Subject: Six-rotor message ferry for cut-off shelters

After an earthquake, shelters lose phone and data lines for days. We need a hexacopter with a message delivery box. It collects e-mail at a shelter over wireless LAN, flies to where the network still works, and hands it on. We expect to need 100 a year.

The box holds a credit-card computer (holes 58 x 49 mm) and a USB wireless LAN stick, and works with a 90 mm square panel antenna that must look at the ground. The box should be red, so that people find it, and run for two hours without the flight packs. The payload rating is 1 kg on top of this relay.

We own 22.2 V, 5 Ah hard-case packs (142 x 50 x 64 mm, 725 g) and want to use them. Flights last 18 minutes, at up to 13 m/s airspeed, in dry but dusty weather. Please aim for 5.5 kg ready to fly, without the extra payload.

Assembled, it must pass a 1.65 m gateway. For the car, it must pack down by hand, without tools, until the body fits a case of 550 mm each way; anything taken off may travel beside it. It lands on rubble-strewn yards: keep the underside 35 mm clear, and let it survive a 100 mm drop. Our action camera (59 x 41 x 21 mm, 74 g) must look anywhere from the horizon to straight down, and stay level when the aircraft leans 25 degrees. Our other accessories clip to two 10 mm rails, 60 mm apart.

The price should stay under 4,500 euros each, tooling included. The maker is an ordinary light-engineering subcontractor. It moulds, casts, machines, prints, presses and welds, works sheet, tube and board materials, assembles electronics, and buys in finishing and catalogue parts.

## Design

**What the brief comes to**

The pieces add up to about 6.3 kg, and I estimate 0.35 kg of leads. With 1 kg of payload, the rotors carry 7.7 kg, or 75 N. The other load cases are full thrust on an arm, a 100 mm drop, and 15 m/s of airspeed, which leaves something for gusts.

**Decisions**

1. **Disc area comes from the 18 minutes.** Two packs hold 2 x 22.2 V x 5 Ah = 222 Wh.
   - Six 19 in propellers sweep 1.10 m². Ideal hover power at 75 N is 75^1.5 / √(2 x 1.225 x 1.10) = 400 W, or about 650 W from the packs at 61 % overall efficiency. Eighteen minutes take 195 Wh.
   - Six 16 in propellers would allow a smaller frame, but need about 770 W, or 231 Wh. That is more than the packs hold.
   - With the motors on a 1,000 mm circle, neighbours stand 500 mm apart and the 483 mm discs clear each other by 17 mm.

2. **Two thin plates make the hub.** Both are 1.2 mm 7075 sheet, 30 mm apart. A single 2.4 mm plate weighs the same, but two skins with their middles 31.2 mm apart are up to 500 times stiffer in bending where the arm sockets tie them together (2 x 1.2 x 15.6² against 2.4³/12). The gap also houses the electronics. Carbon would be lighter. The price aim decides for aluminium sheet and tube.

3. **The arms pull out; they do not fold.** An arm hinged at the hub's rim is 372 mm long. Its axis is only 342 mm above the ground, so hanging down it would reach past the skids. Folded up it stands over 700 mm high, which misses the 550 mm case.
   - Each arm is a 22 x 1 mm octagonal 6063 tube in a one-piece socket, screwed to both plates. Thrust gives 30 N x 370 mm = 11.1 N·m at the pin hole. With about 290 mm³ of section modulus there, that is 38 MPa nominal. The hole's edge sees about three times that, 115 MPa, under the 170 MPa yield of 6063-T6; fatigue there has to be worked out.
   - The socket's two frames are 55 mm apart and hold the arm with a couple of about 200 N. The bands between them let the two plates take the moment as push and pull.
   - Four facets of the root are milled to 21.8 mm and slide with 0.05 mm of play. A motor can lean only about 0.3 degrees.
   - A drop-in pin holds the arm lengthwise. A lever lies over the pin, and a spring clip keeps the lever shut. A keyed plug in the root connects motor and lamp as the arm goes home.

4. **The motor stands straight on the tube.** A complete motor would need a mounting plate and tube clamps. I buy stator, windings and magnets, and make a base whose saddle fits three facets. Sleeves inside the tube let the two M3 screws clamp metal only.
   - The propeller takes 0.75 N·m at 4,500 rpm, and the motor gives 0.9 N·m peak. Hover at full load needs about 0.3 N·m against 0.6 N·m rated.
   - At 0.04 N·m per ampere, 0.75 N·m draws 19 A. The controllers are rated 40 A and fused at 30 A.

5. **The relay goes below, the packs on top.** Packs are changed after every flight, so they get the open side. The antenna needs the view down.
   - A cradle of 1 mm 5052 hangs under the hub. V-shaped straps from its back panel to hub and floor stop it swaying.
   - The box stands 27 mm off centre. This leaves 64 mm beside it for switch, sockets and antenna lead.
   - One kilogram on the free strip beside it, 37 mm ahead of centre and 47 mm to the side, moves the balance by 1 x 37 / 7.7 = 5 mm forward and 6 mm sideways.
   - Only its weight would keep that kilogram on the mat, so a 16 mm hook-and-loop strap ties it down. The strap runs lengthwise under the floor, beside the antenna, and comes up through two windows and two slits in the mat. It takes a payload up to 84 mm long, which then stands behind the box's leads.
   - A moulded box would need a tool, paid for by 100 boxes a year. Box and lid are therefore printed in PA12 and dyed red.

6. **Wide skids.** Four 16 x 0.8 mm 7075 struts lean 18.5 degrees to skids 446 mm apart. A brace between the plates over each leg socket carries the leg's moment into both plates. The cradle hangs mainly from the braces' toes.

7. **The camera hangs from the accessory rails.** Four silicone dampers carry its plate. Two servos give 30 degrees of roll each way, and tilt from 20 degrees up to 90 down. About 0.12 kg turns; even 20 mm off the axis it needs only 0.024 N·m, against 0.12 N·m rated. Two 6800 bearings carry the yoke, so the roll servo only turns it.

8. **A shorted lamp or servo must not stop the flight controller.** Each pack has a 70 A fuse, and each speed controller its own. Lamps, power module and servo supply have separate fuses and different plug series. A 170 A bridging plug is the main switch. Phase leads run inside the arms.

**Making, at 100 a year**

- Centre plates, deck, cradle, lock bridges, levers, leg braces, tip strips, propeller caps and pod collars: laser-cut, then bent, drilled or tapped where needed. Inside bend radius equals sheet thickness.
- Arm and leg sockets, rail clamps: milled from 6061 bar.
- Motor bases, bells, flux rings, shafts, adapters, spacers, lock pins and axles, posts, mast, tube caps and skid joints: turned, then milled or drilled where needed.
- Relay box, lid, grille and shelf, camera mount, rail hooks, radio domes and the small holders for plugs and fuses: printed in PA12. Bearing seats are milled afterwards.
- Camera, controller and pod plates: routed from phenolic laminate.
- Foam pads: cut from sheet. Power board: etched from FR4 and fitted with its parts.
- Tubes: sawn; struts and skids are drilled in jigs, and the arms milled.
- Bought: propellers, motor kits, bearings, servos, controllers, radios, packs and connectors.

**Assembly**

1. Build motors, arms, legs, cradle, relay and camera mount as units.
2. Screw sockets, rail clamps and power board to the lower plate. Add cradle, braces, speed controllers and flight controller.
3. Set the arm receptacles and fuses on their pegs. Fit the top plate, lock bridges and legs.
4. Slide in the arms and lock them.
5. Fit camera, relay, radio pods and deck, then the packs, and the propellers last.

For service, the power board comes out with the top plate off, while the arms' sockets stay. The legs' screws pass through that plate, so the hub then needs a stand. The box leaves forward once its two leads and four screws from below are undone. The two side arms carry radios, whose leads are unplugged before those arms are drawn.

**Check against the brief**

- Payload 1 kg: met on thrust; 180 N is 2.4 times the loaded weight. A strap through the floor's windows ties it down; how well it holds in flight is to be tested.
- 18 minutes: to be tested without payload, missed with the full kilogram. Fully loaded it uses 88 % of the packs, a thin reserve. The flight controller reads the packs' voltage and is to be set to land it with 20 % left, which is after 222 x 0.8 / 650 = 0.27 h, or 16 minutes. The voltage that marks this point is to be found by test. Would 16 minutes do?
- 5.5 kg: missed, at about 6.7 kg with leads. Carbon arms of the same section would save only about 0.2 kg. I know no cheap cure; would you accept 6.7 kg, plus what the stiffer plates add?
- 1.65 m gateway: met, 1,483 mm over the tips.
- 550 mm case, packed by hand: met, about 462 x 480 x 480 mm with the arms out.
- Underside 35 mm clear: met, 40 mm under the antenna.
- 100 mm drop: missed on rubble, to be tested on smooth ground. At the full 7.7 kg with sliding feet I estimate about 400 MPa in the plates, against a yield of 460 to 500. If the feet grip, the plates may take a slight set at the tips of the leg braces. On rubble they will grip, so the plates must be stiffened there, at some cost in weight; how much has to be worked out.
- 13 m/s: to be tested, with the power it takes. The motor shaft's bending and fatigue at 15 m/s aren't shown, and must be calculated.
- Camera angles: met in level flight, from above the horizon to straight down, and for a sideways lean, with 30 degrees of roll. Missed when the nose leans 25 degrees: nose down, the horizon lies 5 degrees outside the tilt range; nose up, straight down lies 25 degrees outside it. The tilt must run from 25 degrees up to 115 down, and the camera must sit further forward and lower, or relay and cradle block that last view; whether servo, yoke and the 550 mm case allow this has to be worked out.
- Relay for two hours: met by calculation, 19.2 Wh x 0.85 / 5 W = 3.3 h.
- E-mail over wireless LAN: to be tested, for range and beside the 2.4 GHz radio control. The box has room for a 58 x 24 x 10 mm stick.
- Packs, computer, camera and rails: met; all fit as given. The box is red, and the antenna faces the ground.
- Dust: to be tested. The motors are open, with only shielded bearings and varnish, and the relay box's vent has no filter. It needs one, and the box must still stay cool behind it.
- Price: not costed, so the 4,500 euros are open until parts, work and tooling are added up, before release. Aluminium, laser cutting and printing without moulds serve it.
- Vibration: to be tested. I estimate the first arm modes at 31 to 38 Hz, below the 45 Hz of hover, so the rotors pass through them on the way up, and can fall back into them in a descent. If the arms shake there, they need damping or finer-balanced rotors; a slightly stiffer tube would only bring the modes nearer to hover.

The model that follows doesn't yet have the stiffer plates, the vent's filter or the camera's wider tilt and new place. All hold up its release.

design.py (build123d, millimetres) builds the pieces and their assembly, and ends with product, the parts list, where each made piece names the folder of its shop programs. Its other words: bodies: what moves as one, the first standing still; joins: how the copies of a body hold; joints: a tree, each at 0 in the pose drawn; stops: copies that meet at the end of a range; cables: drawn only; order: each copy with the way it comes from, and how far; show: about six seconds of the product at work; carries: the load of its use; yearly: how many are made in a year; spec: the ratings, loads, sizes and flows of such a product; drives: what moves each axis; tools: tool points with their payload; balances: it walks, flies, swims or balances. Part 1 of 4:

FILE: design.py
"""Six-rotor message ferry: a hexacopter that carries a mail server and wireless LAN unit in a red box. The nose points to -y."""
import math

from build123d import *


# ---------------------------------------------------------------- sizes
M3_CLEAR, M4_CLEAR = 3.4, 4.5
PITCH = {2: 0.4, 3: 0.5, 4: 0.7}
SHEET_T, PAN_T = 1.5, 1  # sheet is bent to an inside radius of its own thickness
EDGE_BREAK = 0.25  # cut on the open edges of centre plates, cradle and arms, which are too large to tumble

ARMS, ARM_STEP, ARM_Z, MOTOR_R = 6, 60, 342, 500
PLATE_R, PLATE_T, PLATE_GAP, THIN_PLATE_T = 148, 1.2, 30, 1.5
BAY_FLOOR, BAY_ROOF = ARM_Z - PLATE_GAP / 2, ARM_Z + PLATE_GAP / 2
BELLY_Z, ROOF_Z = BAY_FLOOR - PLATE_T, BAY_ROOF + PLATE_T
NOSE_W, NOSE_Y, NOTCH_W, NOTCH_Y = 124, -165, 84, -92
ARM_WINDOW_R, ARM_WINDOW, PLATE_CORNER = 103, (40, 22), 8
LOWER_WINDOWS, TOP_WINDOWS = ((-30, 30, 128, 140),), ((-26, 26, 84, 132), (54, 84, 22, 70), (-84, -54, 22, 70), (58, 88, -54, -22), (-88, -58, -54, -22))
LOWER_HOLE_D, TOP_HOLE_D, NOSE_SLOT_Y, NOSE_SLOT = 50, 76, -128, (30, 21)
BAY_HOLE_R, BAY_HOLE, TRIM_T, TRIM_LIP = 60, (32, 26), 0.8, 2
RIM_TRIM_FROM, RIM_TRIM_ARC = 38, 12  # edging where a pack's leads pass the rim
PEG_D, PEG_PITCH, PEG_PLAY = 3, 12, 0.3  # printed pieces stand between the plates on pegs

# Arms: each slides into a socket between the plates, where its plug meets a receptacle
ARM_AF, ARM_WALL, ARM_CORNER, ARM_START, ARM_END = 22, 1, 2.5, 71, 520
MOTOR_SLOT_R, MOTOR_SLOT = 453, (26, 12)
LAMP_HOLE_R, LAMP_HOLE_D, LAMP_LEAD_D = 256, 6, 1.2
TIE_RS, TIE_W, TIE_T, TIE_HEAD = (277, 366, 469), 3.6, 1, 5
ROOT_RS, ROOT_W, ROOT_FRAME, ROOT_BAND, ROOT_CORNER = (75, 130), 28, 7, 12, 5
ROOT_PLAY, ROOT_MOUTH, ROOT_SCREWS, ROOT_THREAD = 0.05, 24, 22, 6.5
ROOT_AF, ROOT_L, ROOT_RELIEF = 21.8, 63, 0.3  # four facets of the root are milled to slide in the socket, greased; the slanted ones stay clear
ROOT_CUTTER_D, ROOT_CUTTER_W, ROOT_RUN_OUT = 45.5, 10, 4  # the facets run out in the arc of a DIN 850 keyseat cutter
ROOT_R, ROOT_PITCH = sum(ROOT_RS) / 2, ROOT_RS[1] - ROOT_RS[0]
ROOT_INSERT_L, ROOT_NOSE, ARM_STOP, GLUE_PLAY = 7, 2, (18, 4), 0.2
ARM_PLUG, ARM_PLUG_L, RECEPTACLE_L, RECEPTACLE_NOSE = (9, 15), 12, 8, (6.6, 12.6, 6)
ARM_STOP_R = ARM_START - ROOT_NOSE
TIP_STRIP = (38, 12, 3)
TIP_SLEEVE_D, TIP_SLEEVE_HOLE = 6.4, 6.5
LAMP = (16, 10, 3.5)

# Arm locks, measured from the pin on the top plate
BRIDGE_W, BRIDGE_L, BRIDGE_FOOT, AXLE_X, AXLE_Z, AXLE_D, AXLE_HOLE = 49, 16, (10, 30), 11, 13, 5, 5.3
STAPLE_X, STAPLE_W, STAPLE_SHOULDER, STAPLE_H, STAPLE_HOLE_Z, STAPLE_HOLE_D = -19.5, 10, 14, 30, 23.4, 2.5
LEVER_W, LEVER_TOP, LEVER_H, LEVER_FROM, LEVER_TO, LEVER_SLOT, LEVER_OPEN = 24, 22, 14, -29, 19, (8, 10.6), 121
BARREL_D, BARREL_L = 10, (BRIDGE_W - LEVER_W) / 2 - SHEET_T - 0.3
LOCK_HOLE_D, LOCK_PIN_D, LOCK_PIN_L, LOCK_HEAD_D, LOCK_HEAD_L, ARM_HOLE_D = 4, 3.92, 10, 7, 19.3, 4.3
AXLE_GROOVE_AT, AXLE_GROOVE_D, AXLE_GROOVE_W, AXLE_L = BRIDGE_W / 2 + 0.3, 4, 0.75, 54  # DIN 6799 4
CLIP_WIRE, CLIP_PATH = 1.2, ((-32, 22.8), (-4, 22.8), (-4, 36), (-11, 36), (-14.8, 26), (-18.75, 33.5), (-22.5, 26), (-31, 29))

# Motor, measured up from the top of the arm
BASE_D, BASE_FOOT_D, BASE_CONE_H, BASE_H, SADDLE_D, SADDLE_H = 60, 38, 5.5, 8.5, 31, 2.5
MOTOR_PCD, BASE_WINDOW, DEEP_WINDOW_R, LEAD_NOTCH_W = 25, (15.8, 28, 3, 2.2), 12, 12  # two M3 at 25 mm
SHOULDER_D, BOSS_D, BOSS_TOP, LIP_D, CLIP_ROOM_D = 21, 18, 23.5, 9.6, 19
SHAFT_D, BEARING_D, BEARING_W, BEARING_ZS = 5, 11, 4, (3, 18.5)  # MR115ZZ ball bearings
BEARING_TOP = BEARING_ZS[1] + BEARING_W
SEAT_D, SPACER_D, SPACER_BORE, SPACER_L = 11.02, 10.9, 9.3, BEARING_ZS[1] - BEARING_ZS[0] - BEARING_W
INNER_SPACER_D, INNER_SPACER_BORE = 9, 5.1
SHIM_D, SHIM_T, CLIP_D, CLIP_T, GROOVE_D, GROOVE_W = 7, 0.5, 7, 0.6, 3.2, 0.65  # DIN 6799 3.2
GROOVE_TOP = BEARING_ZS[0] - SHIM_T
SHAFT_FROM, SHAFT_TO, JOURNAL_D, SHAFT_COLLAR_D, SHAFT_SEAT_D, PILOT_D = 0.6, 47, 4.99, 6.5, 5.03, 3.96  # the journal slides into the bearings by hand
TEETH, POLES, STATOR_D, STATOR_Z, STATOR_H, TOOTH_W, SHOE, YOKE_D, END_TURN = 24, 22, 53.4, 13, 10, 2.2, (1.2, 5.4), 29, 2.5
MAGNET_BORE, MAGNET_W, MAGNET_Z, MAGNET_H, KEEPER_H = 54.2, 6.6, 12.5, 11, 1.5
BELL_D, RING_BORE, RING_Z, RING_TOP, BELL_TOP, BELL_EDGE = 61, 58.6, 9.5, 29, 31, 1
BELL_WINDOW = (12, 27.5, 4.5, 2.2)
BELL_WEB_Z, BELL_HUB_Z, BELL_HUB_D, LEAD_IN, BOND_GAP = 27, 25, 18, 0.3, 0.05
SHAFT_SEAT_TOP, SHAFT_SEAT_EDGE = BELL_TOP - 0.2, 0.15  # the adapter lies on the bell, clear of the shaft's step
ADAPTER_D, ADAPTER_H, PROP_BORE, PROP_BOLTS, CAP_D, CAP_T = 20, 12, 4, 12, 21, 2  # propeller seat: 4 mm pilot, two M3 at 12 mm
ADAPTER_BORE_D = 6  # two bores across from the screws take out weight

# Propeller 19 x 6.5 in, carbon: 30 N at 4500 rpm
PROP_PITCH, PROP_HUB_D, PROP_HUB_T, PROP_LAND, CAMBER = 165, 24, 4.5, 0.4, 0.045
PROP_Z = BELL_TOP + ADAPTER_H + PROP_HUB_T / 2
PROP_ANGLES = (97, 144, 28, 107, 117, 124)
# radius, leading edge, trailing edge, thickness, share of the helix angle and camber
BLADE = ((4, 9, -9, 4, 0), (13, 9, -9, 4, 0), (26, 11, -10, 4, 0.22), (42, 16, -13, 3.9, 0.55), (60, 21, -19, 3.6, 0.85), (80, 23, -22, 3.3, 1),
         (105, 24, -21, 2.9, 1), (135, 23, -18, 2.5, 1), (165, 21, -15, 2.1, 1), (195, 18, -12, 1.7, 1), (220, 15, -9, 1.4, 1), (234, 10, -8, 1.1, 1), (241.5, 3, -8, 0.9, 1))
AEROFOIL = ((0.04, 0.42), (0.12, 0.76), (0.3, 1), (0.55, 0.86), (0.8, 0.46))  # chord from the leading edge, share of the thickness

# Landing gear
SKID_X, SKID_L, LEG_D, LEG_WALL, LEG_Y, LEG_LEAN, STRUT_L = 223, 430, 16, 0.8, 70, 18.5, 309
LEG_L = (BELLY_Z - LEG_D / 2) / math.cos(math.radians(LEG_LEAN))
SOCKET_X = SKID_X - LEG_L * math.sin(math.radians(LEG_LEAN))
SOCKET_W, SOCKET_L, SOCKET_PAD, SOCKET_SCREW_XS, SOCKET_BOLTS, SOCKET_THREAD = 19, 38, (17, 9), (-12.5, 6), (21, 32), 9
SOCKET_BORE = LEG_D + 0.1  # the tube is used as drawn, so the play is in the bore
BRACE_T, BRACE_END, BRACE_WINDOW, BRACE_TAB, BRACE_TOE = 6, 4, (11, 22), 7, (15, 9)  # carries a leg's moment into both plates, and the cradle's weight to the leg
BRACE_X, BRACE_PITCH = sum(SOCKET_SCREW_XS) / 2, SOCKET_SCREW_XS[1] - SOCKET_SCREW_XS[0]
PLUG_D, JOINT_FOOT, JOINT_SHOULDER, JOINT_TOP, JOINT_SEAT, JOINT_BORE, JOINT_BOLT = 14.2, 4, 11, 31, 13, 11, 25
RIVET_HOLE, RIVET_HEAD, RIVET_L, RIVET_ROOM = 6, (7, 0.5), 9, (7.6, 0.8)  # M4 rivet nut with a small head
SKID_CAP_H, SKID_CAP_L, CAP_PLAY = 3, 8, 0.15
STRUT_TOP = JOINT_SHOULDER + STRUT_L
WHIP_D, WHIP_L, WHIP_AT, WHIP_TIES = 5, 78, 214, (226, 284)
MODULE, MODULE_AT = (13, 28, 42), 226

# Rails and camera mount
RAIL_D, RAIL_WALL, RAIL_X, RAIL_FROM, RAIL_TO, RAIL_DROP = 10, 0.8, 30, -258, -32, 9  # 10 mm payload rails at 60 mm
RAIL_Z = BELLY_Z - RAIL_DROP
HANGER_YS, RAIL_CLAMP_T, RAIL_SCREWS, RAIL_THREAD, RAIL_SLIT, PINCH_Z = (-140, -40), 7, 16, 6, 2, -11
RAIL_CLAMP = ((11.5, RAIL_DROP), (11.5, -2), (5.5, -8), (5.5, -15))
CAMERA_Y, CAMERA_Z, CAMERA_DOWN = -233, 267, 49
DAMPER_H, DAMPER_D, DAMPER_NECK, DAMPER_HEAD = 11, 9, 5, (7.5, 1.5)
HOOK_D, HOOK_L, HOOK_BORE, HOOK_EAR, HOOK_SCREW_Z, WING_Z, WING_PAD_D, CAMERA_DAMPERS = 15, 10, 10.1, (9, 13), 9.5, 2, 11, (92, 40)
CAMERA_PLATE, CAMERA_PLATE_Y, CAMERA_PLATE_Z = (104, 52), -230, RAIL_Z + WING_Z - DAMPER_H - THIN_PLATE_T
CAMERA_SLOT, CAMERA_SLOTS = (18, 7), ((-32, -17), (32, -17), (-32, 14), (32, 14), (0, -17), (0, 0))
CAMERA, LENS_D, LENS_L, LENS_AT = (59, 21, 41), 23, 8, (-14, -5)
CAMERA_PLUG, CAMERA_PLUG_X = (10, 8, 16), 18  # right-angled, so that it passes inside the yoke
FRAME_PLAY, FRAME_WALL, FRAME_FRONT, FRAME_LIP, FRAME_BOSS_D, FRAME_BOSS_X, CAMERA_TIE_X = 0.2, 1.6, -6, 4, 12, 35, 1
SERVO, SERVO_NOSE, SERVO_EAR_Z, SERVO_EAR_T, SERVO_HOLES = (23.5, 8, 17), 6, -3, 1.2, (-9, 20.5)  # 8 mm wing servo
HORN_D, HORN_FLATS, HORN_Z, HORN_T, HORN_POCKET, HORN_WEB, SPLINE_D = 7.5, 5.5, 1.5, 2, 1.5, 1.7, 4
SERVO_WALL, YOKE_T, YOKE_H, YOKE_BACK, PIVOT_D, PIVOT_L, PIVOT_HOLE = 4.5, 4, 14, 28, 5, 5, 5.4
TILT_SERVO_X = -FRAME_BOSS_X + HORN_POCKET - HORN_Z - HORN_T
ROLL_BEARING, ROLL_HOUSING_D, ROLL_LIP_D, ROLL_SHOULDER, BRACKET_RIB = (10, 19, 5), 23, 14, (12.5, 1), 3  # two 6800 ball bearings, bonded
ROLL_BEARING_Y = YOKE_BACK + YOKE_T + ROLL_SHOULDER[1]
JOURNAL_END = ROLL_BEARING_Y + 2 * ROLL_BEARING[2] + 1
ROLL_SERVO_Y = JOURNAL_END - HORN_POCKET + HORN_Z + HORN_T
BRACKET_W, BRACKET_FOOT, BRACKET_FOOT_T, BRACKET_SCREWS = 16, (24, 32), 8, ((-7, 22), (7, 22))

# Cradle; its side is drawn in y and z
CRADLE_X, CRADLE_Z, FLANGE_W, FLANGE_BOLT_X, FLANGE_BOLT_YS, FLANGE_FROM, FLANGE_TO = 79.5, 54, 16.5, 89.5, (-LEG_Y, 0, LEG_Y), -90, 100
SIDE_OUTLINE = ((-177, CRADLE_Z), (126, CRADLE_Z), (126, 268), (FLANGE_TO, 274), (FLANGE_TO, BELLY_Z), (FLANGE_FROM, BELLY_Z), (FLANGE_FROM, 207), (-161, 207), (-163, 219), (-172, 219), (-177, 205))
SIDE_WINDOWS = ((-150, -85, 76, 182), (-56, 4, 74, 310), (30, 104, 74, 232), (30, 80, 252, 300))
SIDE_CORNER, WINDOW_CORNER, SIDE_EYE, SIDE_EYE_D = 3, 9, (-168, 197), 8
FLOOR_FROM, FLOOR_TO, LIP_H, FLOOR_BOLT_YS, FLOOR_BOLT_Z = -175, 32, 17, (-162, -70, 18), 65
FLOOR_WINDOWS = ((-68, -22, 4, 20), (-10, 66, -28, -2), (-68, -44, -122, -78), (-32, 32, -108, -62), (44, 68, -122, -46), (-68, -22, -165, -136), (8, 46, -165, -136))
BACK_Y, BACK_FROM, BACK_TO, BACK_BOLT_ZS = 109, 172, 266, (184, 256)
BACK_BOLT_Y = BACK_Y + FLOOR_BOLT_Z - CRADLE_Z
VEE_ROOTS, VEE_STRAP, VEE_TAB, VEE_BOLTS = (72, 52), 16, 36, 22  # straps that tie the back to hub and floor against sway
MAT_W, MAT_T = 140, 5
PAYLOAD_AT, PAYLOAD_STRAP, PAYLOAD_STRAP_X = (-47, -37), (16, 84), -56  # the strap passes beside the antenna, and pulls on the floor between two windows
ANTENNA, ANTENNA_Y, ANTENNA_SCREWS, ANTENNA_JACK = (90, 90, 14), -85, 70, (-25, 0)

# Relay box, measured from the middle of its floor
BOX_X, BOX_Y, BOX, BOX_WALL, BOX_CORNER, BOX_FLOOR = 27, -63, (84, 178, 140), 1.4, 5, 1.5
BOX_Z = CRADLE_Z + PAN_T + MAT_T
RIM_W, RIM_T, RIB_R, RIB_H, RIB_PITCH, RIBS = 6, 3, 6, 0.35, 6, 12
FEET, FOOT_D, INSERT_D, INSERT_L = (60, 152), 10, 4, 4
LID_PLAY, LID_WALL, LID_SKIRT, LID_CROWN, LID_BEVEL, LID_LEDGE = 0.3, 1.5, 23, 10, 7, 2.5
BARB, BARB_L, BARB_H = 1.1, 30, 5.5
VENT, VENT_Y, GRILLE_RIM, GRILLE_T, GRILLE_PITCH, GRILLE_SLOT = (66, 22), 68, 6, 2, 6.5, 3
LED_PLACES = ((-3, -84), (6, -84))
CHARGE_AT, CHARGE_HOLE_D, CHARGE_L = (-60, 13), 8.3, 13  # 5.5 x 2.1 socket
SHELF_Z, SHELF_T, SHELF, SHELF_POSTS, POST_D, SHELF_WINDOW = 55, 2, (79, 160), (73, 150), 8, (44, 30)
SERVER, SERVER_Y, SERVER_HOLES, STANDOFF_D, STANDOFF_H = (56, 85, 1.6), 32, (49, 58), 6, 5  # credit-card computer
WLAN, USB_X, USB_PLUG = (24, 58, 10), 19, (12, 12, 4.5)  # a stick in the server's USB-A socket
SHELF_SLOT, SHELF_SLOT_Y, SHELF_OPENING = (70, 14), -24, (-31, 4, -70, -38)
RELAY_CELL, RELAY_CELL_Y, REGULATOR, REGULATOR_Y = (38, 68, 20), 30, (26, 44, 12), -42
LINK_PLUG_L = 17
JACK_AT, JACK_HOLE_D, LINK_AT, LINK_HOLE_D, SWITCH_AT, SWITCH_HOLE = (-22, 36), 6.5, (-46, 26), 8, (-52, 85), (19.4, 13.1)  # SMA bulkhead

# Top side
BATTERY, BATTERY_X, BATTERY_Y, PAD_T = (50, 142, 64), 69, 7, 6
STRAP_W, STRAP_T, STRAP_Y, STRAP_SLOT = 25, 1.5, 34, (28, 3)
PACK_STOP_D, PACK_STOP_L, PACK_STOP_PLAY = 8, 16, 0.5  # a plastic post at each end of a battery
DECK, DECK_Y, DECK_POSTS, DECK_POST_D, DECK_POST_L, POST_THREAD = (56, 138), 3, (40, 96), 6, 65, 7.5
DECK_WINDOW = (-17, 17, -28, 12)
DECK_Z = ROOF_Z + DECK_POST_L
MAST_Y, MAST_D, MAST_H, MAST_FOOT, MAST_HEAD, GPS = -50, 8, 40, (16, 12), (20, 2), (46, 15)
ALARM, ALARM_Y, PLUG, ARMING_PLUG = (28, 22, 10), -68, (18, 9, 28), (23, 11, 30)
MAIN_TIE_Y, MAIN_TIE = 60, (14, 8.6)  # holds the arming leads down on the top plate
PACK_PLUG_AT, ARMING_PLUG_AT, ARMING_LEAN = (114, 116, 392), (-2, 106, 461), 20

# Electronics between the plates. Controllers, lamps and supplies plug into the power board, which comes out with the top plate off; the arms stay in their sockets
ESC, ESC_R = (24, 50, 12), 90
FUSE, FUSE_Z, FUSE_FROM, FEED_ANGLE = (15, 60, 12), 347, 26, 50  # one fuse a pack, where its leads enter the hub
FUSE_HOLDER, FUSE_OFFSET, RETURN_OFFSET, RETURN_HOLE = (28, 4), 4, 8.5, 5
BOARD_D, BOARD_T, BOARD_HOLES, BOARD_HOLE_D, BOARD_LIFT = 100, 1.6, 45, 3.2, 5  # 45 mm square pattern
BOARD_TOP = BAY_FLOOR + BOARD_LIFT + BOARD_T
ESC_PAD_R, ESC_PAD_PITCH, ESC_PAD_HOLE, ESC_SOCKET_H = 41.5, 5, 1.9, 5.2  # XT30 sockets that face outward
LAMP_SOCKET_R, MODULE_SOCKET, GIMBAL_SOCKET = 43, (31, -3), (-10, -25)
LAMP_PLUG, MODULE_PLUG, GIMBAL_PLUG = (2, 6), (2.5, 10), (3.96, 11)  # JST PH, XA and VH, pitch and socket's height; no lead fits the socket of another rail
PACK_PADS, ARMING_PADS, MAIN_WIRE_HOLE = ((11, 0), (11, 12)), ((0, 0), (0, -12)), 4.5
PILOT, PILOT_Y, PILOT_PAD, PILOT_PAD_T = (76, 46, 16), -127, (44, 36), 3
DAMPERS, DAMPER_Y, PILOT_PLATE = (56, 40), -132, (68, 52)
PILOT_PLATE_Z = BAY_FLOOR + DAMPER_H
PILOT_Z = PILOT_PLATE_Z + THIN_PLATE_T + PILOT_PAD_T

# Radio pods under the side arms
POD_R, COLLAR_PITCH, COLLAR_T, COLLAR_PLAY, COLLAR_DROP = 198, 44, 6, 0.6, 20.5
COLLAR = ((4, 19), (18.5, 4), (18.5, -4), (7, -COLLAR_DROP))
POD_D, DOME_D, DOME_H, DOME_WALL, DOME_SCREWS, DOME_BOSS_D, DOME_PORT_Z, DOME_PORT_D = 58, 55, 23, 1.2, 44, 7, -6, 7
RADIO = (26, 18, 9)

UP, DOWN, RIGHT, LEFT, AFT, FORE = (0, 0, 1), (0, 0, -1), (1, 0, 0), (-1, 0, 0), (0, 1, 0), (0, -1, 0)
ON, UNDER = (Align.CENTER, Align.CENTER, Align.MIN), (Align.CENTER, Align.CENTER, Align.MAX)
SIDES = (1, -1)


# ---------------------------------------------------------------- features
def polar(r, angle):
    return r * math.cos(math.radians(angle)), r * math.sin(math.radians(angle))


def corners(size, x=0, y=0):
    return [(x + i * size[0] / 2, y + j * size[1] / 2) for i in SIDES for j in SIDES]


def mirrored(half):
    return [(-x, y) for x, y in half] + list(half[::-1])


def drill(d, depth, way, *places):
    with Locations(*[Plane(Vector(p), z_dir=way).location for p in places]):
        Cylinder(d / 2, depth, align=ON, mode=Mode.SUBTRACT)


def tap_blind(d, depth, way, *places):
    drill(d, depth, way, *places)
    drill(d - PITCH[d], depth + 3 * PITCH[d], way, *places)


def round_holes(d, places):
    with Locations(*places):
        Circle(d / 2, mode=Mode.SUBTRACT)


def round_windows(windows, corner):
    for x0, x1, y0, y1 in windows:
        with Locations(((x0 + x1) / 2, (y0 + y1) / 2)):
            RectangleRounded(x1 - x0, y1 - y0, corner, mode=Mode.SUBTRACT)


def turned(profile):
    """A half section (r, z), to be revolved about z."""
    with BuildSketch(Plane.XZ) as section:
        with BuildLine():
            Polyline(*profile, close=True)
        make_face()
    return section.sketch


def outline(points):
    with BuildSketch() as shape:
        with BuildLine():
            Polyline(*points, close=True)
        make_face()
    return Sketch([face if face.normal_at().Z > 0 else -face for face in shape.faces()])


def octagon(across_flats, corner):
    with BuildSketch() as shape:
        RegularPolygon(across_flats / 2, 8, major_radius=False, rotation=22.5)
        fillet(shape.vertices(), corner)
    return shape.sketch


def arm_section(grow=0):
    """The arm's tube, or a skin so much thicker on each side of its wall."""
    with BuildSketch() as shape:
        add(octagon(ARM_AF + 2 * grow, ARM_CORNER + grow))
        add(octagon(ARM_AF - 2 * (ARM_WALL + grow), ARM_CORNER - ARM_WALL - grow), mode=Mode.SUBTRACT)
    return shape.sketch


def rounded_slot(length, width, mode=Mode.ADD):
    if length > width:
        SlotOverall(length, width, mode=mode)
    else:
        Circle(width / 2, mode=mode)


def plug_section(play=0):
    with BuildSketch() as shape:
        RectangleRounded(*[v + play for v in ARM_PLUG], 2)
    return shape.sketch


def vee(root, start, end):
    """Two straps that leave the edge y = start, so far each side of the middle, and meet at y = end."""
    gap_end = end - math.copysign(VEE_STRAP / 2, end - start)
    with BuildSketch() as gap:
        add(outline(((VEE_STRAP - root, start), (root - VEE_STRAP, start), (VEE_TAB / 2 - VEE_STRAP + 3, gap_end), (VEE_STRAP - VEE_TAB / 2 - 3, gap_end))))
        fillet(gap.vertices(), 3)
    with BuildSketch() as shape:
        add(outline(mirrored(((root, start), (VEE_TAB / 2, end)))))
        add(gap.sketch, mode=Mode.SUBTRACT)
    return shape.sketch


def bulkhead(width, thickness):
    """A wall that stands between the centre plates on two pegs in each; y is upright."""
    with BuildPart() as wall:
        Box(width, PLATE_GAP - PEG_PLAY, thickness)
        with GridLocations(PEG_PITCH, 0, 2, 1):
            Cylinder(PEG_D / 2, PLATE_GAP + 2 * PLATE_T, rotation=(90, 0, 0))
        chamfer([edge for k in (0, -1) for edge in wall.edges().group_by(Axis.Y)[k]], 0.5)
    return wall.part


def spoke_windows(inner, outer, spoke, corner):
    """The six windows between spokes that lie at 0, 60, 120 ... degrees."""
    with BuildSketch() as shape:
        Circle(outer)
        Circle(inner, mode=Mode.SUBTRACT)
        with PolarLocations(0, ARMS):
            Rectangle(outer + 1, spoke, align=(Align.MIN, Align.CENTER), mode=Mode.SUBTRACT)
        fillet(shape.vertices(), corner)
    return shape.faces()


def channel(width, height, t=SHEET_T):
    """Section of sheet with both edges bent up."""
    with BuildSketch() as shape:
        RectangleRounded(width, 2 * height + 20, 2 * t, align=(Align.CENTER, Align.MIN))
        with Locations((0, t)):
            RectangleRounded(width - 2 * t, 2 * height + 20, t, align=(Align.CENTER, Align.MIN), mode=Mode.SUBTRACT)
        Rectangle(width + 2, 2 * height, mode=Mode.INTERSECT)
    return shape.sketch


def angle_section(along, height, t=SHEET_T):
    """Section of sheet with one bend, its heel at the origin."""
    with BuildSketch() as shape:
        with Locations((along + 10, 0)):
            add(channel(2 * along + 20, height, t))
        Rectangle(2 * along, 2 * height + 2, mode=Mode.INTERSECT)
    return shape.sketch


def horn_shape(play=0):
    with BuildSketch() as shape:
        Circle(HORN_D / 2 + play)
        Rectangle(2 * HORN_D, HORN_FLATS + 2 * play, mode=Mode.INTERSECT)
    return shape.sketch


def horn_seat(face, reach=3):
    """Keyed pocket for a servo's hub, with the hole and counterbore of its M2 screw; face looks toward the servo."""
    extrude(face * horn_shape(0.15), -HORN_POCKET, mode=Mode.SUBTRACT)
    drill(2.4, HORN_POCKET + HORN_WEB, -face.z_dir, face.origin)
    drill(4.6, reach, -face.z_dir, face.origin - face.z_dir * (HORN_POCKET + HORN_WEB))


def servo_seat(servo):
    """Window and screw pilots for a servo that lies on that plane."""
    with Locations(servo.location * Pos(SERVO[0] / 2 - SERVO_NOSE, 0, SERVO_EAR_Z)):
        Box(SERVO[0] + 0.6, SERVO[1] + 0.6, SERVO_WALL, align=ON, mode=Mode.SUBTRACT)
    drill(1.8, SERVO_WALL + 1.5, servo.z_dir, *[servo.from_local_coords((x, 0, SERVO_EAR_Z)) for x in SERVO_HOLES])


def round_hub(r, pitch):
    """A pair of places at that radius on each arm."""
    return [tuple(Vector(r, s * pitch / 2).rotate(Axis.Z, ARM_STEP * k))[:2] for k in range(ARMS) for s in SIDES]


ROOT_HOLES = [place for r in ROOT_RS for place in round_hub(r, ROOT_SCREWS)]
ON_FEED = [Pos(s * PACK_PLUG_AT[0], PACK_PLUG_AT[1], ARM_Z) * Rot(0, 0, 270 - s * (90 - FEED_ANGLE)) for s in SIDES]  # x runs from under a battery plug toward the power board
ON_HOLDER = [feed * Plane((FUSE_FROM + 2 * FUSE_HOLDER[1], 0, 0), x_dir=(0, -s, 0), z_dir=(-s, 0, 0)).location for feed, s in zip(ON_FEED, SIDES)]
PEG_HOLES = round_hub(ARM_STOP_R - ARM_STOP[1] / 2, PEG_PITCH) + [tuple((holder * Pos(s * PEG_PITCH / 2, 0)).position)[:2] for holder in ON_HOLDER for s in SIDES]
BRACE_PLACES = corners((2 * (SOCKET_X + BRACE_X), 2 * LEG_Y))
PACK_STOPS = corners((2 * BATTERY_X, BATTERY[1] + PACK_STOP_D + 2 * PACK_STOP_PLAY), y=BATTERY_Y)
VEE_HOLES = [(s * VEE_BOLTS / 2, BACK_BOLT_Y) for s in SIDES]
SOCKET_HOLES = [(s * (SOCKET_X + x), j * LEG_Y) for s in SIDES for j in SIDES for x in SOCKET_SCREW_XS]
FLANGE_HOLES = [(s * FLANGE_BOLT_X, 0) for s in SIDES] + VEE_HOLES
TOE_HOLES = corners((2 * FLANGE_BOLT_X, 2 * LEG_Y))
HANGER_HOLES = [(s * RAIL_X + i * RAIL_SCREWS / 2, y) for s in SIDES for y in HANGER_YS for i in SIDES]
BOARD_PLACES = corners((BOARD_HOLES, BOARD_HOLES))
ANTENNA_HOLES = corners((ANTENNA_SCREWS, ANTENNA_SCREWS), y=ANTENNA_Y)
FOOT_HOLES = corners(FEET, BOX_X, BOX_Y)
LOCK_R = ROOT_RS[1]
LAMP_SIDE = Vector(0, 1, -1).normalized()  # the facet of an arm on which the lamp lead lies
TILT_SERVO = Plane((TILT_SERVO_X, 0, 0), x_dir=AFT, z_dir=RIGHT)
ROLL_SERVO = Plane((0, ROLL_SERVO_Y, 0), x_dir=UP, z_dir=FORE)
LEG_DOWN = Vector(math.sin(math.radians(LEG_LEAN)), 0, -math.cos(math.radians(LEG_LEAN)))


# ---------------------------------------------------------------- hub
def plate_holes():
    """What both centre plates have, for the arms' sockets, the pegs and the legs."""
    round_holes(M3_CLEAR, ROOT_HOLES + PEG_HOLES + SOCKET_HOLES)
    with Locations(*BRACE_PLACES):
        Rectangle(BRACE_TAB + PEG_PLAY, BRACE_T + PEG_PLAY, mode=Mode.SUBTRACT)


def make_lower_plate():
    with BuildPart() as plate:
        with BuildSketch() as shape:
            Circle(PLATE_R)
            Rectangle(NOSE_W, -NOSE_Y, align=(Align.CENTER, Align.MAX))
            fillet(shape.vertices().filter_by_position(Axis.Y, NOSE_Y, -1), 5)
            Circle(LOWER_HOLE_D / 2, mode=Mode.SUBTRACT)
            round_windows(LOWER_WINDOWS, 5)
            with Locations(*[Rot(0, 0, ARM_STEP * k) * Pos(ARM_WINDOW_R, 0) for k in (1, 2, 4, 5)]):
                SlotOverall(*ARM_WINDOW, mode=Mode.SUBTRACT)
            with PolarLocations(BAY_HOLE_R, ARMS, ARM_STEP / 2):  # a finger reaches each controller's plug
                SlotOverall(*BAY_HOLE, mode=Mode.SUBTRACT)
            with Locations((0, NOSE_SLOT_Y)):
                SlotOverall(*NOSE_SLOT, mode=Mode.SUBTRACT)
            plate_holes()
            round_holes(M3_CLEAR, FLANGE_HOLES + TOE_HOLES + HANGER_HOLES + BOARD_PLACES)
            round_holes(DAMPER_NECK, corners(DAMPERS, y=DAMPER_Y))
        extrude(amount=PLATE_T)
    return plate.part


def make_top_plate():
    with BuildPart() as plate:
        with BuildSketch() as shape:
            Circle(PLATE_R)
            with Locations((0, NOTCH_Y)):
                Rectangle(NOTCH_W, PLATE_R, align=(Align.CENTER, Align.MAX), mode=Mode.SUBTRACT)
            fillet(shape.vertices().filter_by_position(Axis.Y, -PLATE_R, -1), 4)
            Circle(TOP_HOLE_D / 2, mode=Mode.SUBTRACT)
            round_windows(TOP_WINDOWS, PLATE_CORNER)
            with Locations(*[Rot(0, 0, ARM_STEP * k) * Pos(ARM_WINDOW_R, 0) for k in (1, 2)]):
                SlotOverall(*ARM_WINDOW, mode=Mode.SUBTRACT)
            with Locations(*[(s * BATTERY_X + i * (BATTERY[0] + STRAP_T) / 2, STRAP_Y) for s in SIDES for i in SIDES]):
                SlotOverall(*STRAP_SLOT, rotation=90, mode=Mode.SUBTRACT)
            plate_holes()
            round_holes(M3_CLEAR, corners(DECK_POSTS) + PACK_STOPS)
            with Locations(*[(s * (MAIN_TIE[0] + TIE_T) / 2, MAIN_TIE_Y) for s in SIDES]):
                SlotOverall(TIE_W + 3, 2 * TIE_T, rotation=90, mode=Mode.SUBTRACT)
            round_holes(M4_CLEAR, [polar(LOCK_R, ARM_STEP * k) for k in range(ARMS)])
        extrude(amount=PLATE_T)
    return plate.part


def root_outline():
    """A socket from the side: two frames and the band between them."""
    with BuildSketch() as shape:
        with GridLocations(ROOT_PITCH, 0, 2, 1):
            Rectangle(ROOT_FRAME, PLATE_GAP)
        Rectangle(ROOT_PITCH, ROOT_BAND)
        fillet(shape.vertices().filter_by_position(Axis.Y, -ROOT_BAND, ROOT_BAND), ROOT_CORNER)
    return shape.sketch


def root_bore():
    """Bears on the root's four milled facets, which keep the motor upright and the arm in line."""
    with BuildSketch() as shape:
        add(octagon(ARM_AF + ROOT_RELIEF, ARM_CORNER))
        Rectangle(ROOT_AF + ROOT_PLAY, ROOT_AF + ROOT_PLAY, mode=Mode.INTERSECT)
    return shape.sketch


ROOT_TAPS = corners((ROOT_PITCH, ROOT_SCREWS))


def make_root_socket():
    """The arm slides in from +x. The bands make both plates take its moment as push and pull."""
    end = (ROOT_PITCH + ROOT_FRAME) / 2
    with BuildPart() as socket:
        extrude(Plane.XZ * root_outline(), ROOT_W / 2, both=True)
        extrude(Plane.YZ * root_bore(), end, both=True, mode=Mode.SUBTRACT)
        with Locations(Plane((end, 0, 0), z_dir=LEFT)):
            Cone(ROOT_MOUTH / 2, ROOT_MOUTH / 2 - 2, 2, align=ON, mode=Mode.SUBTRACT)
        for s in SIDES:
            tap_blind(3, ROOT_THREAD, (0, 0, -s), *[(x, y, s * PLATE_GAP / 2) for x, y in ROOT_TAPS])
        drill(LOCK_HOLE_D, PLATE_GAP / 2, UP, (ROOT_PITCH / 2, 0, 0))
    return socket.part


def make_arm_stop():
    """Carries an arm's receptacle, and floats on its pegs to find the plug."""
    with BuildPart() as stop:
        add(bulkhead(*ARM_STOP))
        extrude(plug_section(GLUE_PLAY), ARM_STOP[1], both=True, mode=Mode.SUBTRACT)
    return stop.part


def make_fuse_holder():
    """Holds a pack's fuse and its return lead clear of both plates."""
    with BuildPart() as holder:
        add(bulkhead(*FUSE_HOLDER))
        with BuildSketch():
            with Locations((-FUSE_OFFSET, FUSE_Z - ARM_Z)):
                RectangleRounded(FUSE[0] + GLUE_PLAY, FUSE[2] + GLUE_PLAY, 3)
            with Locations((RETURN_OFFSET, FUSE_Z - ARM_Z)):
                Circle(RETURN_HOLE / 2)
            with Locations((0, -PLATE_GAP / 4)):
                SlotOverall(FUSE_HOLDER[0] - 6, 8)
        extrude(amount=FUSE_HOLDER[1], both=True, mode=Mode.SUBTRACT)
    return holder.part


def make_lock_bridge():
    """The shut lever lies on the staple's shoulders."""
    with BuildPart() as bridge:
        extrude(Plane.YZ.offset(AXLE_X) * channel(BRIDGE_W, AXLE_Z + BRIDGE_L), BRIDGE_L / 2, both=True)
        with BuildSketch(Plane.XZ):
            with Locations((AXLE_X, 0)):
                SlotCenterToCenter(2 * AXLE_Z, BRIDGE_L, rotation=90)
        extrude(amount=BRIDGE_W, both=True, mode=Mode.INTERSECT)
        with BuildSketch():
            RectangleRounded(*BRIDGE_FOOT, 2)
        extrude(amount=SHEET_T)
        extrude(Plane.XZ * Pos(STAPLE_X, 0) * angle_section(-STAPLE_X, LEVER_TOP - PAN_T), STAPLE_SHOULDER / 2, both=True)
        with Locations((STAPLE_X + SHEET_T / 2, 0, STAPLE_H)):
            Box(SHEET_T, STAPLE_W, STAPLE_H / 2, align=UNDER)
        fillet(bridge.edges().filter_by(Axis.X).group_by(Axis.Z)[-1], 3)
        drill(M3_CLEAR, SHEET_T, UP, *[(0, s * ROOT_SCREWS / 2, 0) for s in SIDES])
        drill(M4_CLEAR, SHEET_T, UP, (0, 0, 0))
        drill(AXLE_HOLE, BRIDGE_W, AFT, (AXLE_X, -BRIDGE_W / 2, AXLE_Z))
        drill(STAPLE_HOLE_D, SHEET_T, RIGHT, (STAPLE_X, 0, STAPLE_HOLE_Z))
    return bridge.part


def make_lock_lever():
    """Drawn on its back: the web lies on z = 0."""
    with BuildPart() as lever:
        extrude(Plane.YZ.offset(LEVER_FROM) * channel(LEVER_W, LEVER_H, PAN_T), LEVER_TO - LEVER_FROM, dir=RIGHT)
        fillet(lever.edges().filter_by(Axis.Y).group_by(Axis.Z)[-1], 5)
        drill(AXLE_HOLE, LEVER_W, AFT, (AXLE_X, -LEVER_W / 2, LEVER_TOP - AXLE_Z))
        with BuildSketch():
            with Locations((STAPLE_X + SHEET_T + 1, 0)):
                RectangleRounded(*LEVER_SLOT, 0.8, align=(Align.MAX, Align.CENTER))
        extrude(amount=PAN_T, mode=Mode.SUBTRACT)
    return lever.part


def make_lock_barrel():
    """Keeps the lever in line with the staple."""
    return make_sleeve(BARREL_D, AXLE_HOLE, BARREL_L)


def make_lock_axle():
    with BuildPart() as axle:
        Cylinder(AXLE_D / 2, AXLE_L)
        chamfer(axle.edges().filter_by(GeomType.CIRCLE), 0.4)
        with BuildSketch(*[Plane((0, 0, s * AXLE_GROOVE_AT), z_dir=(0, 0, s)) for s in SIDES]):
            Circle(AXLE_D)
            Circle(AXLE_GROOVE_D / 2, mode=Mode.SUBTRACT)
        extrude(amount=AXLE_GROOVE_W, mode=Mode.SUBTRACT)
    return axle.part


def make_lock_pin():
    with BuildPart() as pin:
        Cylinder(LOCK_HEAD_D / 2, LOCK_HEAD_L, align=UNDER)
        Cylinder(LOCK_PIN_D / 2, LOCK_PIN_L, align=ON)
        chamfer(pin.edges().sort_by(Axis.Z)[-1], 0.6)
    return pin.part


# ---------------------------------------------------------------- arm and rotor drive
FACET = ARM_AF * math.tan(math.pi / 8)
# length, y and z of the cuts on the root's sides, top and bottom
ROOT_CUTS = ([(ROOT_L, s * (ROOT_AF + ROOT_CUTTER_D) / 2, 0) for s in SIDES]
             + [(ROOT_L - ROOT_RUN_OUT, (ROOT_CUTTER_D - FACET) / 2, s * (ROOT_AF + ROOT_CUTTER_W) / 2) for s in SIDES])


def make_arm_tube():
    """Along x, measured from the middle of the hub."""
    screws = [(MOTOR_R + s * MOTOR_PCD / 2, 0, 0) for s in SIDES]
    with BuildPart() as tube:
        extrude(Plane.YZ.offset(ARM_START) * arm_section(), ARM_END - ARM_START, dir=RIGHT)
        for length, y, z in ROOT_CUTS:
            with BuildSketch(Plane((ARM_START, y, z))):
                SlotCenterToCenter(2 * length, ROOT_CUTTER_D)
            extrude(amount=ROOT_CUTTER_W / 2, both=True, mode=Mode.SUBTRACT)
        with BuildSketch(Plane((MOTOR_SLOT_R, 0, 0))):
            SlotOverall(*MOTOR_SLOT)
        extrude(amount=ARM_AF, mode=Mode.SUBTRACT)
        drill(M3_CLEAR, ARM_AF, UP, *screws)
        drill(TIP_SLEEVE_HOLE, ARM_AF, DOWN, *screws)
        drill(ARM_HOLE_D, ARM_AF, UP, (LOCK_R, 0, 0))
        drill(LAMP_HOLE_D, ARM_AF, LAMP_SIDE, (LAMP_HOLE_R, 0, 0))
    return tube.part


def make_root_insert():
    """Carries the arm's plug; its nose leads the tube, which lies along z, into the socket."""
    with BuildPart() as insert:
        extrude(octagon(ROOT_AF - 0.4, ARM_CORNER), ROOT_NOSE, dir=DOWN)
        chamfer(insert.edges().group_by(Axis.Z)[0], 1.2)
        extrude(octagon(ARM_AF - 2 * ARM_WALL - GLUE_PLAY, ARM_CORNER), ROOT_INSERT_L, dir=UP)
        chamfer(insert.edges().group_by(Axis.Z)[-1], 0.4)
        extrude(plug_section(GLUE_PLAY), ROOT_INSERT_L, both=True, mode=Mode.SUBTRACT)
    return insert.part


TIP_SLEEVE_L = ARM_AF - ARM_WALL


def make_tip_sleeve():
    """Enters through the tube's lower wall, so that a motor screw clamps only metal: strip, sleeve, upper wall and motor."""
    return make_sleeve(TIP_SLEEVE_D, M3_CLEAR, TIP_SLEEVE_L)


def make_tip_strip():
    with BuildPart() as strip:
        with BuildSketch():
            RectangleRounded(*TIP_STRIP[:2], 3)
            round_holes(M3_CLEAR, [(s * MOTOR_PCD / 2, 0) for s in SIDES])
        extrude(amount=TIP_STRIP[2])
    return strip.part


BASE_OUTSIDE = ((SADDLE_D / 2, -SADDLE_H), (SADDLE_D / 2, 0), (BASE_FOOT_D / 2, 1), (BASE_D / 2, BASE_CONE_H), (BASE_D / 2, BASE_H), (SHOULDER_D / 2, BASE_H),
                (SHOULDER_D / 2, STATOR_Z), (BOSS_D / 2, STATOR_Z), (BOSS_D / 2, BOSS_TOP - 0.5), (BOSS_D / 2 - 0.5, BOSS_TOP))
BASE_INSIDE = ((LIP_D / 2, BOSS_TOP), (LIP_D / 2, BEARING_TOP), (SEAT_D / 2, BEARING_TOP), (SEAT_D / 2, BEARING_ZS[0]),
               (SEAT_D / 2 + 0.3, BEARING_ZS[0] - 0.3), (CLIP_ROOM_D / 2, BEARING_ZS[0] - 0.3), (CLIP_ROOM_D / 2, -SADDLE_H))


def base_windows():
    """Cooling windows, deeper where no screw stands; the one toward the hub opens through the rim for the leads."""
    shallow, deep = ([face.rotate(Axis.Z, ARM_STEP / 2) for face in spoke_windows(inner, *BASE_WINDOW[1:])] for inner in (BASE_WINDOW[0], DEEP_WINDOW_R))
    with BuildSketch() as shape:
        add([face for face in shallow if abs(face.center().Y) < 1] + [face for face in deep if abs(face.center().Y) > 1])
        with Locations((-BASE_D / 2, 0)):
            RectangleRounded(BASE_D / 3, LEAD_NOTCH_W, BASE_WINDOW[3])
    return shape.sketch


def make_motor_base():
    """Its saddle lies on the tube's top and on the slanted facet at each side."""
    with BuildPart() as base:
        revolve(turned(BASE_OUTSIDE + BASE_INSIDE))
        extrude(base_windows(), BASE_H, both=True, mode=Mode.SUBTRACT)
        extrude(Plane.YZ * outline(mirrored(((FACET / 2, 0), (FACET / 2 + SADDLE_H, -SADDLE_H)))), BASE_D, both=True, mode=Mode.SUBTRACT)
        drill(3, BASE_H, UP, *[(s * MOTOR_PCD / 2, 0) for s in SIDES])
    return base.part


BELL_OUTSIDE = ((SHAFT_D / 2 + LEAD_IN, BELL_HUB_Z), (BELL_HUB_D / 2, BELL_HUB_Z), (BELL_HUB_D / 2, BELL_WEB_Z),
                ((RING_BORE - BOND_GAP) / 2 - 0.4, BELL_WEB_Z), ((RING_BORE - BOND_GAP) / 2, BELL_WEB_Z + 0.4), ((RING_BORE - BOND_GAP) / 2, RING_TOP),
                (BELL_D / 2, RING_TOP), (BELL_D / 2, BELL_TOP - BELL_EDGE), (BELL_D / 2 - BELL_EDGE, BELL_TOP))


def make_motor_bell():
    with BuildPart() as bell:
        revolve(turned(BELL_OUTSIDE + ((SHAFT_D / 2, BELL_TOP), (SHAFT_D / 2, BELL_HUB_Z + LEAD_IN))))
        extrude(spoke_windows(*BELL_WINDOW), BELL_TOP, dir=UP, mode=Mode.SUBTRACT)
        drill(3, BELL_TOP, UP, *[(s * PROP_BOLTS / 2, 0) for s in SIDES])
    return bell.part


def make_flux_ring():
    with BuildPart() as ring:
        with BuildSketch(Plane.XY.offset(RING_Z)):
            Circle(BELL_D / 2)
            Circle(RING_BORE / 2, mode=Mode.SUBTRACT)
        extrude(amount=RING_TOP - RING_Z)
    return ring.part


# The bell is pressed on as far as the collar, which then lies on the upper bearing
SHAFT_STEPS = ((JOURNAL_D, SHAFT_FROM, BEARING_TOP), (SHAFT_COLLAR_D, BEARING_TOP, BELL_HUB_Z), (SHAFT_SEAT_D, BELL_HUB_Z, SHAFT_SEAT_TOP), (PILOT_D, SHAFT_SEAT_TOP, SHAFT_TO))


def make_motor_shaft():
    with BuildPart() as shaft:
        for d, z0, z1 in SHAFT_STEPS:
            with Locations((0, 0, z0)):
                Cylinder(d / 2, z1 - z0, align=ON)
        chamfer([shaft.edges().sort_by(Axis.Z)[k] for k in (0, -1)], 0.3)
        chamfer(shaft.faces().filter_by(Plane.XY).sort_by(Axis.Z)[-2].outer_wire().edges(), SHAFT_SEAT_EDGE)
        with BuildSketch(Plane.XY.offset(GROOVE_TOP)):
            Circle(SHAFT_D)
            Circle(GROOVE_D / 2, mode=Mode.SUBTRACT)
        extrude(amount=-GROOVE_W, mode=Mode.SUBTRACT)
    return shaft.part


def make_sleeve(d, bore, length):
    with BuildPart() as sleeve:
        Cylinder(d / 2, length, align=ON)
        Hole(bore / 2)
    return sleeve.part


def make_bearing_spacer():
    return make_sleeve(SPACER_D, SPACER_BORE, SPACER_L)


def make_inner_spacer():
    """Backs both inner rings. The outer spacer centres it for the shaft, and its ends are cut back to clear the shields."""
    with BuildPart() as spacer:
        Cylinder(INNER_SPACER_D / 2, SPACER_L, align=ON)
        chamfer(spacer.edges().filter_by(GeomType.CIRCLE), (INNER_SPACER_D - SHAFT_COLLAR_D) / 2)
        Hole(INNER_SPACER_BORE / 2)
    return spacer.part


def make_prop_adapter():
    with BuildPart() as adapter:
        Cylinder(ADAPTER_D / 2, ADAPTER_H, align=ON)
        chamfer(adapter.edges().sort_by(Axis.Z)[-1], 0.4)
        Hole(PROP_BORE / 2)
        drill(M3_CLEAR, ADAPTER_H, UP, *[(s * PROP_BOLTS / 2, 0) for s in SIDES])
        drill(ADAPTER_BORE_D, ADAPTER_H, UP, *[(0, s * PROP_BOLTS / 2) for s in SIDES])
    return adapter.part


def make_prop_cap():
    with BuildPart() as cap:
        with BuildSketch():
            Circle(CAP_D / 2)
            Circle(PROP_BORE / 2, mode=Mode.SUBTRACT)
            round_holes(M3_CLEAR, [(s * PROP_BOLTS / 2, 0) for s in SIDES])
        extrude(amount=CAP_T)
    return cap.part


# ---------------------------------------------------------------- landing gear
def make_leg_socket():
    """Its pad lies on z = 0, and the strut leaves toward LEG_DOWN."""
    with BuildPart() as socket:
        with BuildSketch(Plane.XZ) as shape:
            Rectangle(SOCKET_W, 2 * SOCKET_L, rotation=LEG_LEAN)
            Rectangle(*SOCKET_PAD, align=Align.MAX)
            split(bisect_by=Plane.XZ)
            fillet([v for v in shape.vertices() if abs(v.Y + SOCKET_PAD[1]) < 0.01 and v.X > -SOCKET_PAD[0] + 1], 3.5)
        extrude(amount=SOCKET_W / 2, both=True)
        drill(SOCKET_BORE, SOCKET_L, LEG_DOWN, LEG_DOWN * (LEG_L - STRUT_TOP))
        drill(M3_CLEAR, SOCKET_W, AFT, *[LEG_DOWN * along - Vector(0, SOCKET_W / 2, 0) for along in SOCKET_BOLTS])
        drill(3, SOCKET_PAD[1] + 2, DOWN, (SOCKET_SCREW_XS[0], 0))
        tap_blind(3, SOCKET_THREAD, DOWN, (SOCKET_SCREW_XS[1], 0))
    return socket.part


TOE_SCREW_X = FLANGE_BOLT_X - SOCKET_X - BRACE_X


def make_leg_brace():
    """Stands between the plates over a leg socket, whose screws pass through it; the cradle hangs from its toe. y is upright."""
    half = BRACE_PITCH / 2 + BRACE_END
    with BuildPart() as brace:
        with BuildSketch() as shape:
            Rectangle(2 * half, PLATE_GAP)
            with Locations((-half, -PLATE_GAP / 2)):
                Rectangle(*BRACE_TOE, align=(Align.MAX, Align.MIN))
            fillet(shape.vertices().filter_by_position(Axis.Y, BRACE_TOE[1] - PLATE_GAP / 2 - 1, 0), 2.5)
            Rectangle(BRACE_TAB, PLATE_GAP + 2 * PLATE_T - PEG_PLAY)
            RectangleRounded(*BRACE_WINDOW, 4, mode=Mode.SUBTRACT)
        extrude(amount=BRACE_T / 2, both=True)
        drill(M3_CLEAR, PLATE_GAP, AFT, *[(s * BRACE_PITCH / 2, -PLATE_GAP / 2, 0) for s in SIDES])
        drill(3, BRACE_TOE[1], AFT, (TOE_SCREW_X, -PLATE_GAP / 2, 0))
    return brace.part


STRUT_HOLES = (JOINT_BOLT - JOINT_SHOULDER, *[LEG_L - along - JOINT_SHOULDER for along in SOCKET_BOLTS])


def make_strut():
    with BuildPart() as strut:
        add(make_sleeve(LEG_D, LEG_D - 2 * LEG_WALL, STRUT_L))
        drill(M3_CLEAR, LEG_D, AFT, *[(0, -LEG_D / 2, z) for z in STRUT_HOLES])
    return strut.part

def make_skid():
    with BuildPart() as skid:
        with BuildSketch(Plane.XZ):
            Circle(LEG_D / 2)
            Circle(LEG_D / 2 - LEG_WALL, mode=Mode.SUBTRACT)
        extrude(amount=SKID_L / 2, both=True)
        drill(RIVET_HOLE, LEG_D, UP, *[(0, s * LEG_Y, 0) for s in SIDES])
    return skid.part


def make_skid_joint():
    """Plugs the strut's foot and saddles the skid, whose axis is y."""
    with BuildPart() as joint:
        with Locations((0, 0, JOINT_FOOT)):
            Cylinder(LEG_D / 2, JOINT_SHOULDER - JOINT_FOOT, align=ON)
            Cylinder(PLUG_D / 2, JOINT_TOP - JOINT_FOOT, align=ON)
        chamfer(joint.edges().sort_by(Axis.Z)[-1], 0.6)
        Hole(M4_CLEAR / 2)
        drill(JOINT_BORE, JOINT_TOP, UP, (0, 0, JOINT_SEAT))
        drill(LEG_D, 2 * LEG_D, AFT, (0, -LEG_D, 0))
        drill(RIVET_ROOM[0], LEG_D / 2 + RIVET_ROOM[1], UP, (0, 0, 0))
        drill(M3_CLEAR, LEG_D, AFT, (0, -LEG_D / 2, JOINT_BOLT))
    return joint.part


def make_tube_cap(d, wall):
    with BuildPart() as cap:
        Cylinder(d / 2, SKID_CAP_H, align=UNDER)
        Cylinder((d - CAP_PLAY) / 2 - wall, SKID_CAP_L, align=ON)
        chamfer([cap.edges().sort_by(Axis.Z)[k] for k in (0, -1)], 0.6)
    return cap.part


def make_skid_cap():
    return make_tube_cap(LEG_D, LEG_WALL)


# ---------------------------------------------------------------- rails and camera mount
def make_rail_cap():
    return make_tube_cap(RAIL_D, RAIL_WALL)


def make_rail():
    return make_sleeve(RAIL_D, RAIL_D - 2 * RAIL_WALL, RAIL_TO - RAIL_FROM)


def rail_clamp_outline():
    with BuildSketch() as shape:
        add(outline(mirrored(RAIL_CLAMP)))
        fillet(shape.vertices().filter_by_position(Axis.Y, RAIL_CLAMP[2][1], 0), 3)
    return shape.sketch


def make_rail_clamp():
    """The rail lies along z, the mounting face looks to +y."""
    ear = RAIL_CLAMP[-1][0]
    with BuildPart() as clamp:
        with BuildSketch():
            add(rail_clamp_outline())
            Circle(RAIL_D / 2, mode=Mode.SUBTRACT)
            Rectangle(RAIL_SLIT, 2 * RAIL_D, align=(Align.CENTER, Align.MAX), mode=Mode.SUBTRACT)
        extrude(amount=RAIL_CLAMP_T / 2, both=True)
        tap_blind(3, RAIL_THREAD, FORE, *[(s * RAIL_SCREWS / 2, RAIL_DROP, 0) for s in SIDES])
        drill(M3_CLEAR, ear, RIGHT, (0, PINCH_Z, 0))
        drill(3, ear, LEFT, (0, PINCH_Z, 0))
    return clamp.part


HOOK_DAMPERS = [(CAMERA_DAMPERS[0] / 2 - RAIL_X, s * CAMERA_DAMPERS[1] / 2) for s in SIDES]


def make_rail_hook():
    """Pinches a rail, which lies along y; the camera plate hangs from its wing on two dampers."""
    with BuildPart() as hook:
        with BuildSketch(Plane.XZ):
            Circle(HOOK_D / 2)
            RectangleRounded(*HOOK_EAR, 1.5, align=(Align.CENTER, Align.MIN))
        extrude(amount=HOOK_L / 2, both=True)
        with BuildSketch(Plane.XY.offset(WING_Z)):
            with Locations(*HOOK_DAMPERS):
                Circle(WING_PAD_D / 2)
            add(outline([(HOOK_BORE / 2, HOOK_L / 2), (HOOK_BORE / 2, -HOOK_L / 2), *[(x + i * WING_PAD_D / 2, y) for (x, y), way in zip(HOOK_DAMPERS[::-1], SIDES) for i in (-way, way)]]))
            round_holes(DAMPER_NECK, HOOK_DAMPERS)
        extrude(amount=THIN_PLATE_T)
        with BuildSketch(Plane.XZ):
            Circle(HOOK_BORE / 2)
            Rectangle(RAIL_SLIT, 2 * HOOK_D, align=(Align.CENTER, Align.MIN))
        extrude(amount=HOOK_L, both=True, mode=Mode.SUBTRACT)
        drill(M3_CLEAR, HOOK_EAR[0], RIGHT, (-HOOK_EAR[0] / 2, 0, HOOK_SCREW_Z))
    return hook.part


def make_camera_plate():
    with BuildPart() as plate:
        with BuildSketch():
            RectangleRounded(*CAMERA_PLATE, 4)
            with Locations(*CAMERA_SLOTS):
                SlotOverall(*CAMERA_SLOT, mode=Mode.SUBTRACT)
            round_holes(M3_CLEAR, [(x, y + CAMERA_Y - CAMERA_PLATE_Y) for x, y in BRACKET_SCREWS])
            round_holes(DAMPER_NECK, corners(CAMERA_DAMPERS))
        extrude(amount=THIN_PLATE_T)
    return plate.part


def make_roll_bracket():
    """This and the next two pieces are measured from the point where the roll and tilt axes meet."""
    top, back = CAMERA_PLATE_Z - CAMERA_Z, ROLL_SERVO_Y - SERVO_EAR_Z
    with BuildPart() as bracket:
        with BuildSketch(Plane.XZ.offset(-back)):
            with Locations((0, top)):
                RectangleRounded(BRACKET_W, top - SERVO_HOLES[0] + 4, 2, align=(Align.CENTER, Align.MAX))
        extrude(amount=SERVO_WALL)
        with BuildSketch(Plane.XY.offset(top)):
            with Locations((0, back)):
                RectangleRounded(*BRACKET_FOOT, 3, align=(Align.CENTER, Align.MAX))
        extrude(amount=-BRACKET_FOOT_T)
        with BuildSketch(Plane.XZ.offset(-back)):
            Circle(ROLL_HOUSING_D / 2)
        extrude(amount=back - ROLL_BEARING_Y)
        with BuildSketch(Plane.XZ.offset(SERVO_WALL - back)):
            Rectangle(BRACKET_RIB, top, align=(Align.CENTER, Align.MIN))
        extrude(amount=back - SERVO_WALL - ROLL_BEARING_Y)
        drill(ROLL_BEARING[1] + BOND_GAP, 2 * ROLL_BEARING[2], AFT, (0, ROLL_BEARING_Y, 0))
        chamfer(bracket.edges(Select.LAST).sort_by(Axis.Y)[0], 0.4)
        drill(ROLL_LIP_D, ROLL_SERVO_Y - ROLL_BEARING_Y, AFT, (0, ROLL_BEARING_Y, 0))
        servo_seat(ROLL_SERVO)
        drill(2.3, BRACKET_FOOT_T, DOWN, *[(x, y, top) for x, y in BRACKET_SCREWS])
    return bracket.part


def make_camera_yoke():
    near, far, back = TILT_SERVO_X + SERVO_EAR_Z, FRAME_BOSS_X + 0.5, YOKE_BACK + YOKE_T
    front = SERVO_HOLES[0] - 4
    with BuildPart() as yoke:
        with BuildSketch() as shape:
            add(outline(((near, front), (near + SERVO_WALL, front), (near + SERVO_WALL, YOKE_BACK), (far, YOKE_BACK), (far, -YOKE_H / 2),
                         (far + YOKE_T, -YOKE_H / 2), (far + YOKE_T, back), (near, back))))
            fillet(shape.vertices().group_by(Axis.Y)[-1], 4)
            fillet(shape.vertices().filter_by(lambda v: abs(v.Y - YOKE_BACK) < 0.01 and near + 1 < v.X < far + 1), 1.5)
        extrude(amount=YOKE_H / 2, both=True)
        fillet(yoke.edges().filter_by(Axis.X).filter_by_position(Axis.Y, front, 0), 4)
        with Locations(Plane((0, back, 0), z_dir=AFT)):
            Cylinder(ROLL_SHOULDER[0] / 2, ROLL_SHOULDER[1], align=ON)
            Cylinder((ROLL_BEARING[0] - BOND_GAP) / 2, JOURNAL_END - back, align=ON)
        chamfer(yoke.edges().sort_by(Axis.Y)[-1], 0.3)
        horn_seat(Plane((0, JOURNAL_END, 0), x_dir=UP, z_dir=AFT), JOURNAL_END - YOKE_BACK)
        servo_seat(TILT_SERVO)
        drill(PIVOT_HOLE, YOKE_T, RIGHT, (far, 0, 0))
    return yoke.part


FRAME_INSIDE = (CAMERA[0] + 2 * FRAME_PLAY, CAMERA[2] + 2 * FRAME_PLAY)
FRAME_BACK = CAMERA[1] / 2 + FRAME_WALL
